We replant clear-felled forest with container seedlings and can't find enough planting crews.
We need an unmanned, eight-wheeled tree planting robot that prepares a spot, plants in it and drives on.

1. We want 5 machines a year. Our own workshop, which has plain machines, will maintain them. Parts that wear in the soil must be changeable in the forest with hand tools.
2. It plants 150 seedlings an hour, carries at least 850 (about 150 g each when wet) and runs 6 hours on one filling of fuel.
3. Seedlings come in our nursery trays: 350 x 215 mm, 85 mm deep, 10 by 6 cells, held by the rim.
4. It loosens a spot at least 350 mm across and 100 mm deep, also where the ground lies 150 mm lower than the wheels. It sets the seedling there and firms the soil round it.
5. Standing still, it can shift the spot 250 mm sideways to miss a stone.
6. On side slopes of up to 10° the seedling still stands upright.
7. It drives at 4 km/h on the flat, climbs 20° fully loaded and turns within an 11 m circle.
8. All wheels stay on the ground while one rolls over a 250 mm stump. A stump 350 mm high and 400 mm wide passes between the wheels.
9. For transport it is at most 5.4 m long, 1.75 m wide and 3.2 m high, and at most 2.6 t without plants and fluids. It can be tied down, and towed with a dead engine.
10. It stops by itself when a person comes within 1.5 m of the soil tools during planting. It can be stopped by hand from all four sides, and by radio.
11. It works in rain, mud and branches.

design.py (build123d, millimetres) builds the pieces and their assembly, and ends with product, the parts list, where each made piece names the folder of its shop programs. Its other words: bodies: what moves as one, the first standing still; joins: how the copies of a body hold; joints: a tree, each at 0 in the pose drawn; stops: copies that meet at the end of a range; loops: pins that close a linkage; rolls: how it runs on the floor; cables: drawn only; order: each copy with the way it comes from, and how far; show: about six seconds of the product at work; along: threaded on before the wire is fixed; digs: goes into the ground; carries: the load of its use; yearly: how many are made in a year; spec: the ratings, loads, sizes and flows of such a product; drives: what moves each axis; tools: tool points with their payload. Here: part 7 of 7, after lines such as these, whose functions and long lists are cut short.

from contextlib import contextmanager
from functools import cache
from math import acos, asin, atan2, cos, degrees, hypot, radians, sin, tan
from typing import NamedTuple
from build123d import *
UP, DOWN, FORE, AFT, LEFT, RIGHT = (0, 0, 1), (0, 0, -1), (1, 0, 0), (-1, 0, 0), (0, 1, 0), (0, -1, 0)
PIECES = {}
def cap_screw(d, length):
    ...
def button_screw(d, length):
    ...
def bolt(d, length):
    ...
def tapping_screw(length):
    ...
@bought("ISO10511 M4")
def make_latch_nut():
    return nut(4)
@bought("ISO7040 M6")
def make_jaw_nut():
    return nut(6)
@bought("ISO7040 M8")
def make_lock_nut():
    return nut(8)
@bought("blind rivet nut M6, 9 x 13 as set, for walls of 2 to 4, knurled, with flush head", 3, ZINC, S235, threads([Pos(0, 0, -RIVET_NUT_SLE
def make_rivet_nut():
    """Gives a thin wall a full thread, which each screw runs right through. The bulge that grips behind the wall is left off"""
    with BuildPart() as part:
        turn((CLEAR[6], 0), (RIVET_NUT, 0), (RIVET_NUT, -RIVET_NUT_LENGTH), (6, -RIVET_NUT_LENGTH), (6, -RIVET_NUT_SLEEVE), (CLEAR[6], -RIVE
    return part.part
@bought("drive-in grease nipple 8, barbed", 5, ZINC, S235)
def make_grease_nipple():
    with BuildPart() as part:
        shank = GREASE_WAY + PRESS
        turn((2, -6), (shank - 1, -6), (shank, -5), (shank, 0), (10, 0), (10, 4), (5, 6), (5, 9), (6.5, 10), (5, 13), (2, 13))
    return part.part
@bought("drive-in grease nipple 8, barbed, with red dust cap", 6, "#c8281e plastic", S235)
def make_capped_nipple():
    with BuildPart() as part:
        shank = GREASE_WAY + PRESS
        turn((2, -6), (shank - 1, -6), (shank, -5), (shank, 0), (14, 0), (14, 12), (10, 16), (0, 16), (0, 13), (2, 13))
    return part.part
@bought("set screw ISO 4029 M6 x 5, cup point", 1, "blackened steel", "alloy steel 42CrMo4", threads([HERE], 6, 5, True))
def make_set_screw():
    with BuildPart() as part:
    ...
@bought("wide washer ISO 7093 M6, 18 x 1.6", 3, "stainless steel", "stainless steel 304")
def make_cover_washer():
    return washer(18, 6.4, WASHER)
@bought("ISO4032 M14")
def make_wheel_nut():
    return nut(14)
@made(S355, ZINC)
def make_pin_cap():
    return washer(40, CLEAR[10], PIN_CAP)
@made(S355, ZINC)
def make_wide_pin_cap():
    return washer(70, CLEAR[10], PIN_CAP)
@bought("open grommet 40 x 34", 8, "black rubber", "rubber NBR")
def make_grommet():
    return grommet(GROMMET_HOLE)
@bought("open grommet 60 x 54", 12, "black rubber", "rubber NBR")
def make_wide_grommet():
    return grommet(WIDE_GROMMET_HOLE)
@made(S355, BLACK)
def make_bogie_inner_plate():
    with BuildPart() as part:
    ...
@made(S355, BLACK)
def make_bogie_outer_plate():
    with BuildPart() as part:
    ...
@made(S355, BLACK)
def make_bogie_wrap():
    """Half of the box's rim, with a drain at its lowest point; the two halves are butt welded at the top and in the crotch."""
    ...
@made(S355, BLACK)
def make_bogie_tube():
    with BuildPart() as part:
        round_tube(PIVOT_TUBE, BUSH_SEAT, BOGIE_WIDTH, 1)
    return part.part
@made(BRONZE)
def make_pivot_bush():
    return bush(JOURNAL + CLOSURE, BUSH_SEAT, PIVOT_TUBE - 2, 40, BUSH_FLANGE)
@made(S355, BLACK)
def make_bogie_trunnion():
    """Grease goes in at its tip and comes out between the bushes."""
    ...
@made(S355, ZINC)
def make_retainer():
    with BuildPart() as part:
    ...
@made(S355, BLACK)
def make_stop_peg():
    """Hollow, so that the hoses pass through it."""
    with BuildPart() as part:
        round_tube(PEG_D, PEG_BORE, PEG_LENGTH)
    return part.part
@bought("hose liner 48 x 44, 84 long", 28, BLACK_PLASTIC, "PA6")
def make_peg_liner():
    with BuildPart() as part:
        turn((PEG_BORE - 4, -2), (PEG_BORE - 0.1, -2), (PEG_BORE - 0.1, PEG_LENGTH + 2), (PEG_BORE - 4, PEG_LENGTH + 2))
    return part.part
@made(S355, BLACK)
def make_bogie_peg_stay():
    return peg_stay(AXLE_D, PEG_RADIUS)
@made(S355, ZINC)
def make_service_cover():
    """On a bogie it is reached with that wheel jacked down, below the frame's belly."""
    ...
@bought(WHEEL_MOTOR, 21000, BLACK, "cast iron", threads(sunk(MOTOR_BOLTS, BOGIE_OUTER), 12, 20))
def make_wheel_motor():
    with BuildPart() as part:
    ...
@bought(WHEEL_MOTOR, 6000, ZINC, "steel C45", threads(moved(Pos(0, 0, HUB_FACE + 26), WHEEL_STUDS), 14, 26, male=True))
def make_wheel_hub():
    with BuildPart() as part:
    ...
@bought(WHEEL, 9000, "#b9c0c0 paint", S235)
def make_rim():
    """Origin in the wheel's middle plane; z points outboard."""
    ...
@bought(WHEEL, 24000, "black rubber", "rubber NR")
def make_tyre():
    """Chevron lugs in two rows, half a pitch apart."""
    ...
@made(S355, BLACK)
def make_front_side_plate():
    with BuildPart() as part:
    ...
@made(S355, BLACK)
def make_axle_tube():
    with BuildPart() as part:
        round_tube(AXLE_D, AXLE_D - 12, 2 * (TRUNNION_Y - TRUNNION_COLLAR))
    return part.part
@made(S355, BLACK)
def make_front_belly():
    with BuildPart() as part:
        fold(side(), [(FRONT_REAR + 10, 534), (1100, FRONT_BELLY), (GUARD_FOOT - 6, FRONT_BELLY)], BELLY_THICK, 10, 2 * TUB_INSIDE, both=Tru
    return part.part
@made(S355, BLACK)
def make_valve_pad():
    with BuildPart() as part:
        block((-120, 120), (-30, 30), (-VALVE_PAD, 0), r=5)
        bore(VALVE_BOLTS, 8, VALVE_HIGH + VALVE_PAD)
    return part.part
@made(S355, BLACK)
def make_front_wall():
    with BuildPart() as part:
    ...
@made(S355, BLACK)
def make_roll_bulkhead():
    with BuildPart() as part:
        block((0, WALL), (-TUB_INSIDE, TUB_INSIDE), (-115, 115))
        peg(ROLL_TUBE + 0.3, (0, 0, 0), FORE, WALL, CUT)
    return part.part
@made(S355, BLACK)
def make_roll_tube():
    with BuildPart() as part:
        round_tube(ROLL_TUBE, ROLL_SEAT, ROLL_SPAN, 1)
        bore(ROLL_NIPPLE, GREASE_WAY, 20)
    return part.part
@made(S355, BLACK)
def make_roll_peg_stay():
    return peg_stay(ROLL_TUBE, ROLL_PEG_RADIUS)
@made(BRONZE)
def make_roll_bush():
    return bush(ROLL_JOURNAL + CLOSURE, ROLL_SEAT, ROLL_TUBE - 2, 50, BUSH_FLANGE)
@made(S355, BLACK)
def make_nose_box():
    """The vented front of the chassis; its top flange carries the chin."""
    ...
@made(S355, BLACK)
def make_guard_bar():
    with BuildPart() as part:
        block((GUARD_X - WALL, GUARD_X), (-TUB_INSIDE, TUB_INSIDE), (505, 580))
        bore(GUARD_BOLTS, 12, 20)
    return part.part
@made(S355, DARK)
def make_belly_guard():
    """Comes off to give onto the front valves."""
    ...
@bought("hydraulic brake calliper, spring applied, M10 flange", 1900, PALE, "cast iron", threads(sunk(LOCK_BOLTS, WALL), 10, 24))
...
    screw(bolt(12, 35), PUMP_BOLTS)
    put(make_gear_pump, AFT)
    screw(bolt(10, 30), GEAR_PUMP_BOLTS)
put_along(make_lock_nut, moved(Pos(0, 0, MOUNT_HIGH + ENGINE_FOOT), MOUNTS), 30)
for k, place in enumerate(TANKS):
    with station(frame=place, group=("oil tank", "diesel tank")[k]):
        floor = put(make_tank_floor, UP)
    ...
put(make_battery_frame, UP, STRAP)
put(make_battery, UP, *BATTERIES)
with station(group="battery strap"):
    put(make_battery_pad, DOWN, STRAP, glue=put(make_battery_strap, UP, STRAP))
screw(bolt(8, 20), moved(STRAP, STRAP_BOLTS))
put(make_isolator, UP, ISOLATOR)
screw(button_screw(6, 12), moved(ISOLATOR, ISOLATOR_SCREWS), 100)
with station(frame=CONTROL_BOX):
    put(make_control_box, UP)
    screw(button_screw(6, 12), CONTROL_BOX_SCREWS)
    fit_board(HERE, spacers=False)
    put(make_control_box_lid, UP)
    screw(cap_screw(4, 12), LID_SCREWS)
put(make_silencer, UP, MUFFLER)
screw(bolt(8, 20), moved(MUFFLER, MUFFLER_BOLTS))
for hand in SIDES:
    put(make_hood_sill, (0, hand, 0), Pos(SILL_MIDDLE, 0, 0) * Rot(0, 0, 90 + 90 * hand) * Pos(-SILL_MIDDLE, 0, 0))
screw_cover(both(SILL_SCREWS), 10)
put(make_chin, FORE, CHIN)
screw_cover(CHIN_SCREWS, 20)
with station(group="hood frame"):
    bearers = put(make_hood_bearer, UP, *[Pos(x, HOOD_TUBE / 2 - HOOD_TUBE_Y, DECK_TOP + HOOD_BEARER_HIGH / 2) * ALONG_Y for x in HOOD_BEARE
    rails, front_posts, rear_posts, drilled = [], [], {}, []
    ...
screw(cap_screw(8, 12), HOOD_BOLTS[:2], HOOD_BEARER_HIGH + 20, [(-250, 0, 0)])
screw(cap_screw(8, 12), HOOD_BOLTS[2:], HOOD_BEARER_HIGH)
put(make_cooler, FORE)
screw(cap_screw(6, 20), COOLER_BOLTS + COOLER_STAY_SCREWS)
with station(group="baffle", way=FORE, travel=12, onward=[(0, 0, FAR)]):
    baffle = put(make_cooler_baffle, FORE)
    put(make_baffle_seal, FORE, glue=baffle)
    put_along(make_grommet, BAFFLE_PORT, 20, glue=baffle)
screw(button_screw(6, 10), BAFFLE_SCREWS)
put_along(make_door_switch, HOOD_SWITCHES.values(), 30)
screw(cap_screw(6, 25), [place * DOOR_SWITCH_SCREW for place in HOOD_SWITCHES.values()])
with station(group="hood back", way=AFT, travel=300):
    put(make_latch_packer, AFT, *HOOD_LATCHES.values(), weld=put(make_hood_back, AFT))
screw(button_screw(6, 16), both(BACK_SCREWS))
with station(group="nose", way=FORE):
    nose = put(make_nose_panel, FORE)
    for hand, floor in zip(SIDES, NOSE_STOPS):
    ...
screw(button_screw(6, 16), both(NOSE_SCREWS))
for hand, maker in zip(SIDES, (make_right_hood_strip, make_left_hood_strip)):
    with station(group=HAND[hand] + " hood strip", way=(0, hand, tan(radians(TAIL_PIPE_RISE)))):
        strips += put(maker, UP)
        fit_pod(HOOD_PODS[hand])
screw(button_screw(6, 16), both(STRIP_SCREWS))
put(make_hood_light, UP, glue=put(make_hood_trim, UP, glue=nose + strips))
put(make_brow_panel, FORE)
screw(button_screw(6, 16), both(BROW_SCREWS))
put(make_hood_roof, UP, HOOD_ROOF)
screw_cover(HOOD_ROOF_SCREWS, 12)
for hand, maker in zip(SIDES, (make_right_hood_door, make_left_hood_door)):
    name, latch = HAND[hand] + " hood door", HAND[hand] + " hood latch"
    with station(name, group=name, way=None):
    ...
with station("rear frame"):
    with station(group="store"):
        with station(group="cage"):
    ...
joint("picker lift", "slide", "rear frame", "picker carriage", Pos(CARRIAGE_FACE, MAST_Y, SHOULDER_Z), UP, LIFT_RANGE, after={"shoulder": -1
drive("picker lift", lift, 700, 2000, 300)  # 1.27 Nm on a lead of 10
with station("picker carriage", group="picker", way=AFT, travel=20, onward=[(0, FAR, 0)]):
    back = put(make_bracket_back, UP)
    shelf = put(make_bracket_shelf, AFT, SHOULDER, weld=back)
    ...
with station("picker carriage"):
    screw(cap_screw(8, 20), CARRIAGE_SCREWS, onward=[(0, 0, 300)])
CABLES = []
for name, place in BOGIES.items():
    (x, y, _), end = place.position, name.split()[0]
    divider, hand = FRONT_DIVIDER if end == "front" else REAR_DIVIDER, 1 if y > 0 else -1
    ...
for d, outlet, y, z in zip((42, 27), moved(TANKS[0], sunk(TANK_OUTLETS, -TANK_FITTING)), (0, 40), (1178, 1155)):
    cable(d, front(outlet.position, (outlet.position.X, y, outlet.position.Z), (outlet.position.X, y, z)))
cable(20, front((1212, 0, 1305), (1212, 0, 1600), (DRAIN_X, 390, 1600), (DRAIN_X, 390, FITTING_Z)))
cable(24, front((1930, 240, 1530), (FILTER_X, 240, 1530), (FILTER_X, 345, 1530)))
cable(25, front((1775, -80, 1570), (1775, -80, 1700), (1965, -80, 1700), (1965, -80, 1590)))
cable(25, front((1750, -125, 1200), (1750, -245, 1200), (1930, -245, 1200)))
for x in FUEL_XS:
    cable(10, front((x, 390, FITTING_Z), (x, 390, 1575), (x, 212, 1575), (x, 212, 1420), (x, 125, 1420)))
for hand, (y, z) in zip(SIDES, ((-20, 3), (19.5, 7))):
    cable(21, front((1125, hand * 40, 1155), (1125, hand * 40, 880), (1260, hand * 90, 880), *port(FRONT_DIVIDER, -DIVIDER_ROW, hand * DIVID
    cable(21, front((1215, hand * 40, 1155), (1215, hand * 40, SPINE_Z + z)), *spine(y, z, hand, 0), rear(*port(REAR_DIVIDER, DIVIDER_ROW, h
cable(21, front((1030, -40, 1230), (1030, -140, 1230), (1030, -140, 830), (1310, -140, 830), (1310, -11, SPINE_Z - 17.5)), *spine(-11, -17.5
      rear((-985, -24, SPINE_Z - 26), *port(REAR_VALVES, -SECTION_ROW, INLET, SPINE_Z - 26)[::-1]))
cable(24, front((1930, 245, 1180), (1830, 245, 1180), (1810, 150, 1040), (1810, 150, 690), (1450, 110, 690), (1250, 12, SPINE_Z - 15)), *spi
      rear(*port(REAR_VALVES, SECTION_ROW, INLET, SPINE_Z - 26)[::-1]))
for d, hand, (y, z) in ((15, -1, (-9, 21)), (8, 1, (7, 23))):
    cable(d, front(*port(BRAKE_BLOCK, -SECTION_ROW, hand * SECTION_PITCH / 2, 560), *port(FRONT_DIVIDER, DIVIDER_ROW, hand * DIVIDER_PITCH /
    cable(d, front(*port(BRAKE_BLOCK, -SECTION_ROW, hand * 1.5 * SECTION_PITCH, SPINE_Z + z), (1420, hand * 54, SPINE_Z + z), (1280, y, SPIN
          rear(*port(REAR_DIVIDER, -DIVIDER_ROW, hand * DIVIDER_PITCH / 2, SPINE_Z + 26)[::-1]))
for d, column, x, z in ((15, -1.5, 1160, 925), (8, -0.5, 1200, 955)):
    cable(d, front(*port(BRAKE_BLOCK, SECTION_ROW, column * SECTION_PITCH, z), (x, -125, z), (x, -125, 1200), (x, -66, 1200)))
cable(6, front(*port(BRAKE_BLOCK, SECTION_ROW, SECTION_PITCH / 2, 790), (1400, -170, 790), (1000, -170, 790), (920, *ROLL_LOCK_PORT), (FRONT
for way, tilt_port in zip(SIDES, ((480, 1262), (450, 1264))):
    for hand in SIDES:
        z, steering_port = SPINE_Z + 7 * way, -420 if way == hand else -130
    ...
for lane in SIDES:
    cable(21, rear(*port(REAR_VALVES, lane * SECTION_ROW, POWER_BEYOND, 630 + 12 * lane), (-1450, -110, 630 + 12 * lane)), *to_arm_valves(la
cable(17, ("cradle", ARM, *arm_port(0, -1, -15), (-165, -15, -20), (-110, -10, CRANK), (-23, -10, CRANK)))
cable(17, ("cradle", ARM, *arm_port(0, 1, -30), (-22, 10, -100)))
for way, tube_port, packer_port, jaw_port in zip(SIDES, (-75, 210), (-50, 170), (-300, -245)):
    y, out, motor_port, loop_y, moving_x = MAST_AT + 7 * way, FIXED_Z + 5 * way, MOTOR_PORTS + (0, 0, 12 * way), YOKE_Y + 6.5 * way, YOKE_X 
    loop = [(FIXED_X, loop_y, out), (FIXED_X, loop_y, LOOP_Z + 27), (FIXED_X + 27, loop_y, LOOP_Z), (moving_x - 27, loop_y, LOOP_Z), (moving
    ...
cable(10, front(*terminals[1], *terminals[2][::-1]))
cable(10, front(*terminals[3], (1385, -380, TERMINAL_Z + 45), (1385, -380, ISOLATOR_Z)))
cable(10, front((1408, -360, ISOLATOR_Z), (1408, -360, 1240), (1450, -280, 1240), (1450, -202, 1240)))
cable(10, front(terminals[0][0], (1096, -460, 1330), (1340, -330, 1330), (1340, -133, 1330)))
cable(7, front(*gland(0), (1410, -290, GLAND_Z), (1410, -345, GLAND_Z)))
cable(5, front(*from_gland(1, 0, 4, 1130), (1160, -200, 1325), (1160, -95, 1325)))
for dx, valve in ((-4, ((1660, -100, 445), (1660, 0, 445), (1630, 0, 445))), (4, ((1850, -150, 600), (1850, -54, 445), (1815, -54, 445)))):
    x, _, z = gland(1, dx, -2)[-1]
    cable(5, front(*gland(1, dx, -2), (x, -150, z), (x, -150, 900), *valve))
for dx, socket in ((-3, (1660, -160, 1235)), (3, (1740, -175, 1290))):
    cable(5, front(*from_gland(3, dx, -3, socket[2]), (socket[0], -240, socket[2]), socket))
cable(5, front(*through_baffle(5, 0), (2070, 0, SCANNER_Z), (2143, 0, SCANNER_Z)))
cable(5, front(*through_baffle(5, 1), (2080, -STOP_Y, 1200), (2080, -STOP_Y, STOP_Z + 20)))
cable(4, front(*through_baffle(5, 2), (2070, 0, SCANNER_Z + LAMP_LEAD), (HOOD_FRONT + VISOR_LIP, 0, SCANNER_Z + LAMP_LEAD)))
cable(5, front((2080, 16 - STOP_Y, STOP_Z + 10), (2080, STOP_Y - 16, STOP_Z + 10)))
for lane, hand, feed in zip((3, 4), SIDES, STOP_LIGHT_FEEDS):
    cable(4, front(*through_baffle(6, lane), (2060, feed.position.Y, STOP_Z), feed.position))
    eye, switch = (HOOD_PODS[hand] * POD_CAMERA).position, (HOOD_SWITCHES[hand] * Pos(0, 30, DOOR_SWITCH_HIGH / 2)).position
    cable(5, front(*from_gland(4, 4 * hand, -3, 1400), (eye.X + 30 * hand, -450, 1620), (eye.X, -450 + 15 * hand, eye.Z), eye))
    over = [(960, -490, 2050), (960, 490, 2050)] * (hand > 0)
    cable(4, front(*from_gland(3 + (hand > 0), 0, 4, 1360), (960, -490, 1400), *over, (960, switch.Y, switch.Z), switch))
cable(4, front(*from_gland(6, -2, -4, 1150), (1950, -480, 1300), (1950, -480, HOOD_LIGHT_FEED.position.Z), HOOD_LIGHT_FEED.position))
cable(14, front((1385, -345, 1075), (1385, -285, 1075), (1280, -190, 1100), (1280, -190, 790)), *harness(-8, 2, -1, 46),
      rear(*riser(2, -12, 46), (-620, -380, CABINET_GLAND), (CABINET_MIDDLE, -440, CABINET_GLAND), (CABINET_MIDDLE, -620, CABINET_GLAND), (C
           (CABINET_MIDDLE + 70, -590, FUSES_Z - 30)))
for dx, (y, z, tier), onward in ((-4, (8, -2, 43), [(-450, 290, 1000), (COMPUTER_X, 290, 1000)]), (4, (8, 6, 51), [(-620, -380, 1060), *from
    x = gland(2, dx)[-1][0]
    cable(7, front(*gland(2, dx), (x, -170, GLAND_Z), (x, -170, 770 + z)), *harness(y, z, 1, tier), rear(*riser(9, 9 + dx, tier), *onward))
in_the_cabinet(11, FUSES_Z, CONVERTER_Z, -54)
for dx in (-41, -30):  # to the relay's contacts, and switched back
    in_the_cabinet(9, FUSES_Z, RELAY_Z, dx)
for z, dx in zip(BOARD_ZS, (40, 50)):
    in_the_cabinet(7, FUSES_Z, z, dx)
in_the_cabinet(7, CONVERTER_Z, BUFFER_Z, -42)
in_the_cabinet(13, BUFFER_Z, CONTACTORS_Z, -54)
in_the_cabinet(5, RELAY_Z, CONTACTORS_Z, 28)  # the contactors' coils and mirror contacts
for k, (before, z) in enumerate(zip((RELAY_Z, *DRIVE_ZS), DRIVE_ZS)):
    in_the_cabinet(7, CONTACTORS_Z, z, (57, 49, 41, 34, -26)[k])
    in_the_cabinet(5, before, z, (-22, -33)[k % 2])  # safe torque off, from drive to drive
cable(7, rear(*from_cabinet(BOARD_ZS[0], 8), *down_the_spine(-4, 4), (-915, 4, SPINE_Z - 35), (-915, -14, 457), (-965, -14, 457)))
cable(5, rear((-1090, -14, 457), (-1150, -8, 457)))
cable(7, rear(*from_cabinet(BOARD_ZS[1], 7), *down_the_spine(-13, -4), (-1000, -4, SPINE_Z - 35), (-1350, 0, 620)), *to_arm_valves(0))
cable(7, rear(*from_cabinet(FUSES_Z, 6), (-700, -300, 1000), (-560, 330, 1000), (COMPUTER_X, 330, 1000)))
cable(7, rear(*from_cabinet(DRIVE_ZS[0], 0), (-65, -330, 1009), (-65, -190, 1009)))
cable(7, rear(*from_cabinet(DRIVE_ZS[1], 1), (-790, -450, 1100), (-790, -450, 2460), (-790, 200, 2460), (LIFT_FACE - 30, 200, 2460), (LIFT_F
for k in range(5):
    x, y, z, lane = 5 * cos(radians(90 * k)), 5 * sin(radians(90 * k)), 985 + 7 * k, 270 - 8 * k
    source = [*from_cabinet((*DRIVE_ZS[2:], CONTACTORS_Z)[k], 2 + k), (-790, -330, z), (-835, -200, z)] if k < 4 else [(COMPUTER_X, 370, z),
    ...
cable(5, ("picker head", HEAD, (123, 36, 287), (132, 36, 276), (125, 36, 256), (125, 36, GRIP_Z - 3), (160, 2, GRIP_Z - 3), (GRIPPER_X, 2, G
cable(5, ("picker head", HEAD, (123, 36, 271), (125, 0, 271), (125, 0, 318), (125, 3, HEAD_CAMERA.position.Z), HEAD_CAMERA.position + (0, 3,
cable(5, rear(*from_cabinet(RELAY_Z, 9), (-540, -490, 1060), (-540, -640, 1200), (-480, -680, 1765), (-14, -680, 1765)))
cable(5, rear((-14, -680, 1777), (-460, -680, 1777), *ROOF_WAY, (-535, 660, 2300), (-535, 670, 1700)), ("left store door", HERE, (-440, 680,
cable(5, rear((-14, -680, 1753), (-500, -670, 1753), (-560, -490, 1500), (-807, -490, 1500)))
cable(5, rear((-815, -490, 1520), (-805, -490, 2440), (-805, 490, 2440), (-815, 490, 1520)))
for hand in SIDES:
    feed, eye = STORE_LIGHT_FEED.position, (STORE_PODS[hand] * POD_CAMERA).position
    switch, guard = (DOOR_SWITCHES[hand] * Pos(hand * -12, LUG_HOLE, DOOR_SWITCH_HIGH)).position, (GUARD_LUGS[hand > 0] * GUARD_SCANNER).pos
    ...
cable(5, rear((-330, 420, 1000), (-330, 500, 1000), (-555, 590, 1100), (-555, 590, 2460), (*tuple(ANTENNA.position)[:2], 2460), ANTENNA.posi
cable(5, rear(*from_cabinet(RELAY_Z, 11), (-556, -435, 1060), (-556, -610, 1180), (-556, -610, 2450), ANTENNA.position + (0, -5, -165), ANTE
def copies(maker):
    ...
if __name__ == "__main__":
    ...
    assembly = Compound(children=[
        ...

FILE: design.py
        *copies(bolt(10, 20)),  # Bolt M10x20
        *copies(bolt(10, 25)),  # Bolt M10x25
        *copies(bolt(10, 30)),  # Bolt M10x30
        *copies(bolt(12, 20)),  # Bolt M12x20
        *copies(bolt(12, 30)),  # Bolt M12x30
        *copies(bolt(12, 35)),  # Bolt M12x35
        *copies(bolt(16, 25)),  # Bolt M16x25
        *copies(bolt(8, 12)),  # Bolt M8x12
        *copies(bolt(8, 20)),  # Bolt M8x20
        *copies(button_screw(4, 10)),  # Button screw M4x10
        *copies(button_screw(4, 8)),  # Button screw M4x8
        *copies(button_screw(5, 16)),  # Button screw M5x16
        *copies(button_screw(5, 8)),  # Button screw M5x8
        *copies(button_screw(6, 10)),  # Button screw M6x10
        *copies(button_screw(6, 12)),  # Button screw M6x12
        *copies(button_screw(6, 16)),  # Button screw M6x16
        *copies(button_screw(6, 20)),  # Button screw M6x20
        *copies(button_screw(6, 40)),  # Button screw M6x40
        *copies(cap_screw(10, 25)),  # Cap screw M10x25
        *copies(cap_screw(12, 25)),  # Cap screw M12x25
        *copies(cap_screw(12, 35)),  # Cap screw M12x35
        *copies(cap_screw(16, 120)),  # Cap screw M16x120
        *copies(cap_screw(3, 8)),  # Cap screw M3x8
        *copies(cap_screw(4, 12)),  # Cap screw M4x12
        *copies(cap_screw(4, 8)),  # Cap screw M4x8
        *copies(cap_screw(5, 12)),  # Cap screw M5x12
        *copies(cap_screw(5, 16)),  # Cap screw M5x16
        *copies(cap_screw(6, 20)),  # Cap screw M6x20
        *copies(cap_screw(6, 22)),  # Cap screw M6x22
        *copies(cap_screw(6, 25)),  # Cap screw M6x25
        *copies(cap_screw(8, 12)),  # Cap screw M8x12
        *copies(cap_screw(8, 16)),  # Cap screw M8x16
        *copies(cap_screw(8, 20)),  # Cap screw M8x20
        *copies(cap_screw(8, 25)),  # Cap screw M8x25
        *copies(cap_screw(8, 50)),  # Cap screw M8x50
        *copies(cap_screw(8, 85)),  # Cap screw M8x85
        *copies(tapping_screw(13)),  # Tapping screw 4.2x13
        *copies(tapping_screw(16)),  # Tapping screw 4.2x16
    ])

ROOF_HEIGHT = ANTENNA.position.Z + 78
GRASP = Pos(GRIPPER_END + FINGER_LENGTH - 16, FINGER_YS[0] + FINGER_FACE + FINGER_PAD, GRIP_Z - FINGER_DROP)  # in the head: the middle of the fixed pad
OUTER_CELL = (CAROUSEL_X - TRAY_RADIUS - CELL_PITCH[0] * (CELLS[0] - 1) / 2, CELL_PITCH[1] / 2)
PICKING_LIFT = round(SHELF_ZS[-1] + TRAY_RIM + 30 - (HEAD * GRASP).position.Z)

SPOT_SLEW, SPOT_DEPTH, TEETH_ON_FLOOR = 14, 100, TILT_Z + MOTOR_PLATE_Z - TOOTH_TIP  # the last is a feed
DROPPING_LIFT = round(TILT_Z + CHUTE_TOP + 110 - (HEAD * GRASP).position.Z)


def reaching(x, y, course):
    """The picker's angles that bring its grasp over that point, with the head on that course."""
    to_wrist = (Pos(x, y) * Rot(0, 0, course) * GRASP.inverse()).position - SHOULDER.position
    half_bend = degrees(acos(hypot(to_wrist.X, to_wrist.Y) / (2 * LINK)))
    upper = degrees(atan2(to_wrist.Y, to_wrist.X)) % 360 - half_bend
    turned = (0, upper - UPPER_HEADING, upper + 2 * half_bend - FORE_HEADING, course - HEAD_HEADING)
    return {name: round(outer - inner, 1) for name, inner, outer in zip(("shoulder", "elbow", "wrist"), turned, turned[1:])}

product = {
    "name": "Eight-wheeled tree planting robot",
    "yearly": 5,
    "pieces": {name: entry for name, entry in PIECES.items() if name in PLACES},
    "bodies": BODIES,
    "joins": JOINS,
    "joints": JOINTS,
    "stops": STOPS,
    "loops": LOOPS,
    "drives": DRIVES,
    "cables": CABLES,
    "order": ORDER,
    "rolls": {"along": FORE, "wheels": ROLLING},
    "tools": [{"on": "Jaw-1", "at": point(ARM * TUBE * Pos(0, 0, JAW_TIP)), "payload_kg": 5},  # a seedling, and the soil that clings to the tools
              {"on": "Right finger-1", "at": point(HEAD * GRASP), "payload_kg": 1}],
    "carries": [{"on": ["Shelf-1", "Shelf-2"], "newtons": 2000}],  # 960 wet seedlings
    "digs": [name for body in ("scarifier", "outer jaw", "inner jaw", "packer") for name in BODIES[body]],
    "spec": {"grams": 2300000,
             "size": [None, None, ROOF_HEIGHT], "volts": 24, "watts": 1400},
    "show": [
        {"move": {"roll": 700, "steering": 12, "carousel": 360 / TRAYS_A_SHELF, "picker lift": PICKING_LIFT}, "seconds": 0.9},
        {"move": {"roll": 1000, "steering": 0, "tilt": ARM_LEAN, **reaching(*OUTER_CELL, HEAD_HEADING)}, "seconds": 0.9},
        {"move": {"gripper": 3 - GRIP_TRAVEL}, "seconds": 0.2},
        {"move": {"picker lift": PICKING_LIFT + 110}, "seconds": 0.3},
        {"move": {"shoulder": 0, "elbow": 0, "wrist": 0}, "seconds": 0.3},
        {"move": reaching(ARM_X, TUBE_AT, 180), "seconds": 0.6},
        {"move": {"picker lift": DROPPING_LIFT}, "seconds": 0.4},
        {"move": {"gripper": 0}, "seconds": 0.2},
        {"move": {"picker lift": 0, "shoulder": -80, "elbow": 80, "wrist": 140, "slew": SPOT_SLEW}, "seconds": 0.3},
        {"move": {"shoulder": -40, "elbow": 40, "wrist": 60, "feed": TEETH_ON_FLOOR - 15}, "seconds": 0.4},
        {"move": {"feed": TEETH_ON_FLOOR + SPOT_DEPTH, "scarifier": 720}, "seconds": 0.6},
        {"move": {"feed": TEETH_ON_FLOOR - 15}, "seconds": 0.2},
        {"move": {"slew": SPOT_SLEW + TOOL_CHANGE}, "seconds": 0.3},
        {"move": {"tube stroke": TUBE_STROKE}, "seconds": 0.3},
        {"move": {"outer jaw": JAW_SWING, "inner jaw": JAW_SWING}, "seconds": 0.2},
        {"move": {"tube stroke": 0, "packer": PACKER_STROKE - 10}, "seconds": 0.4},
    ],
}
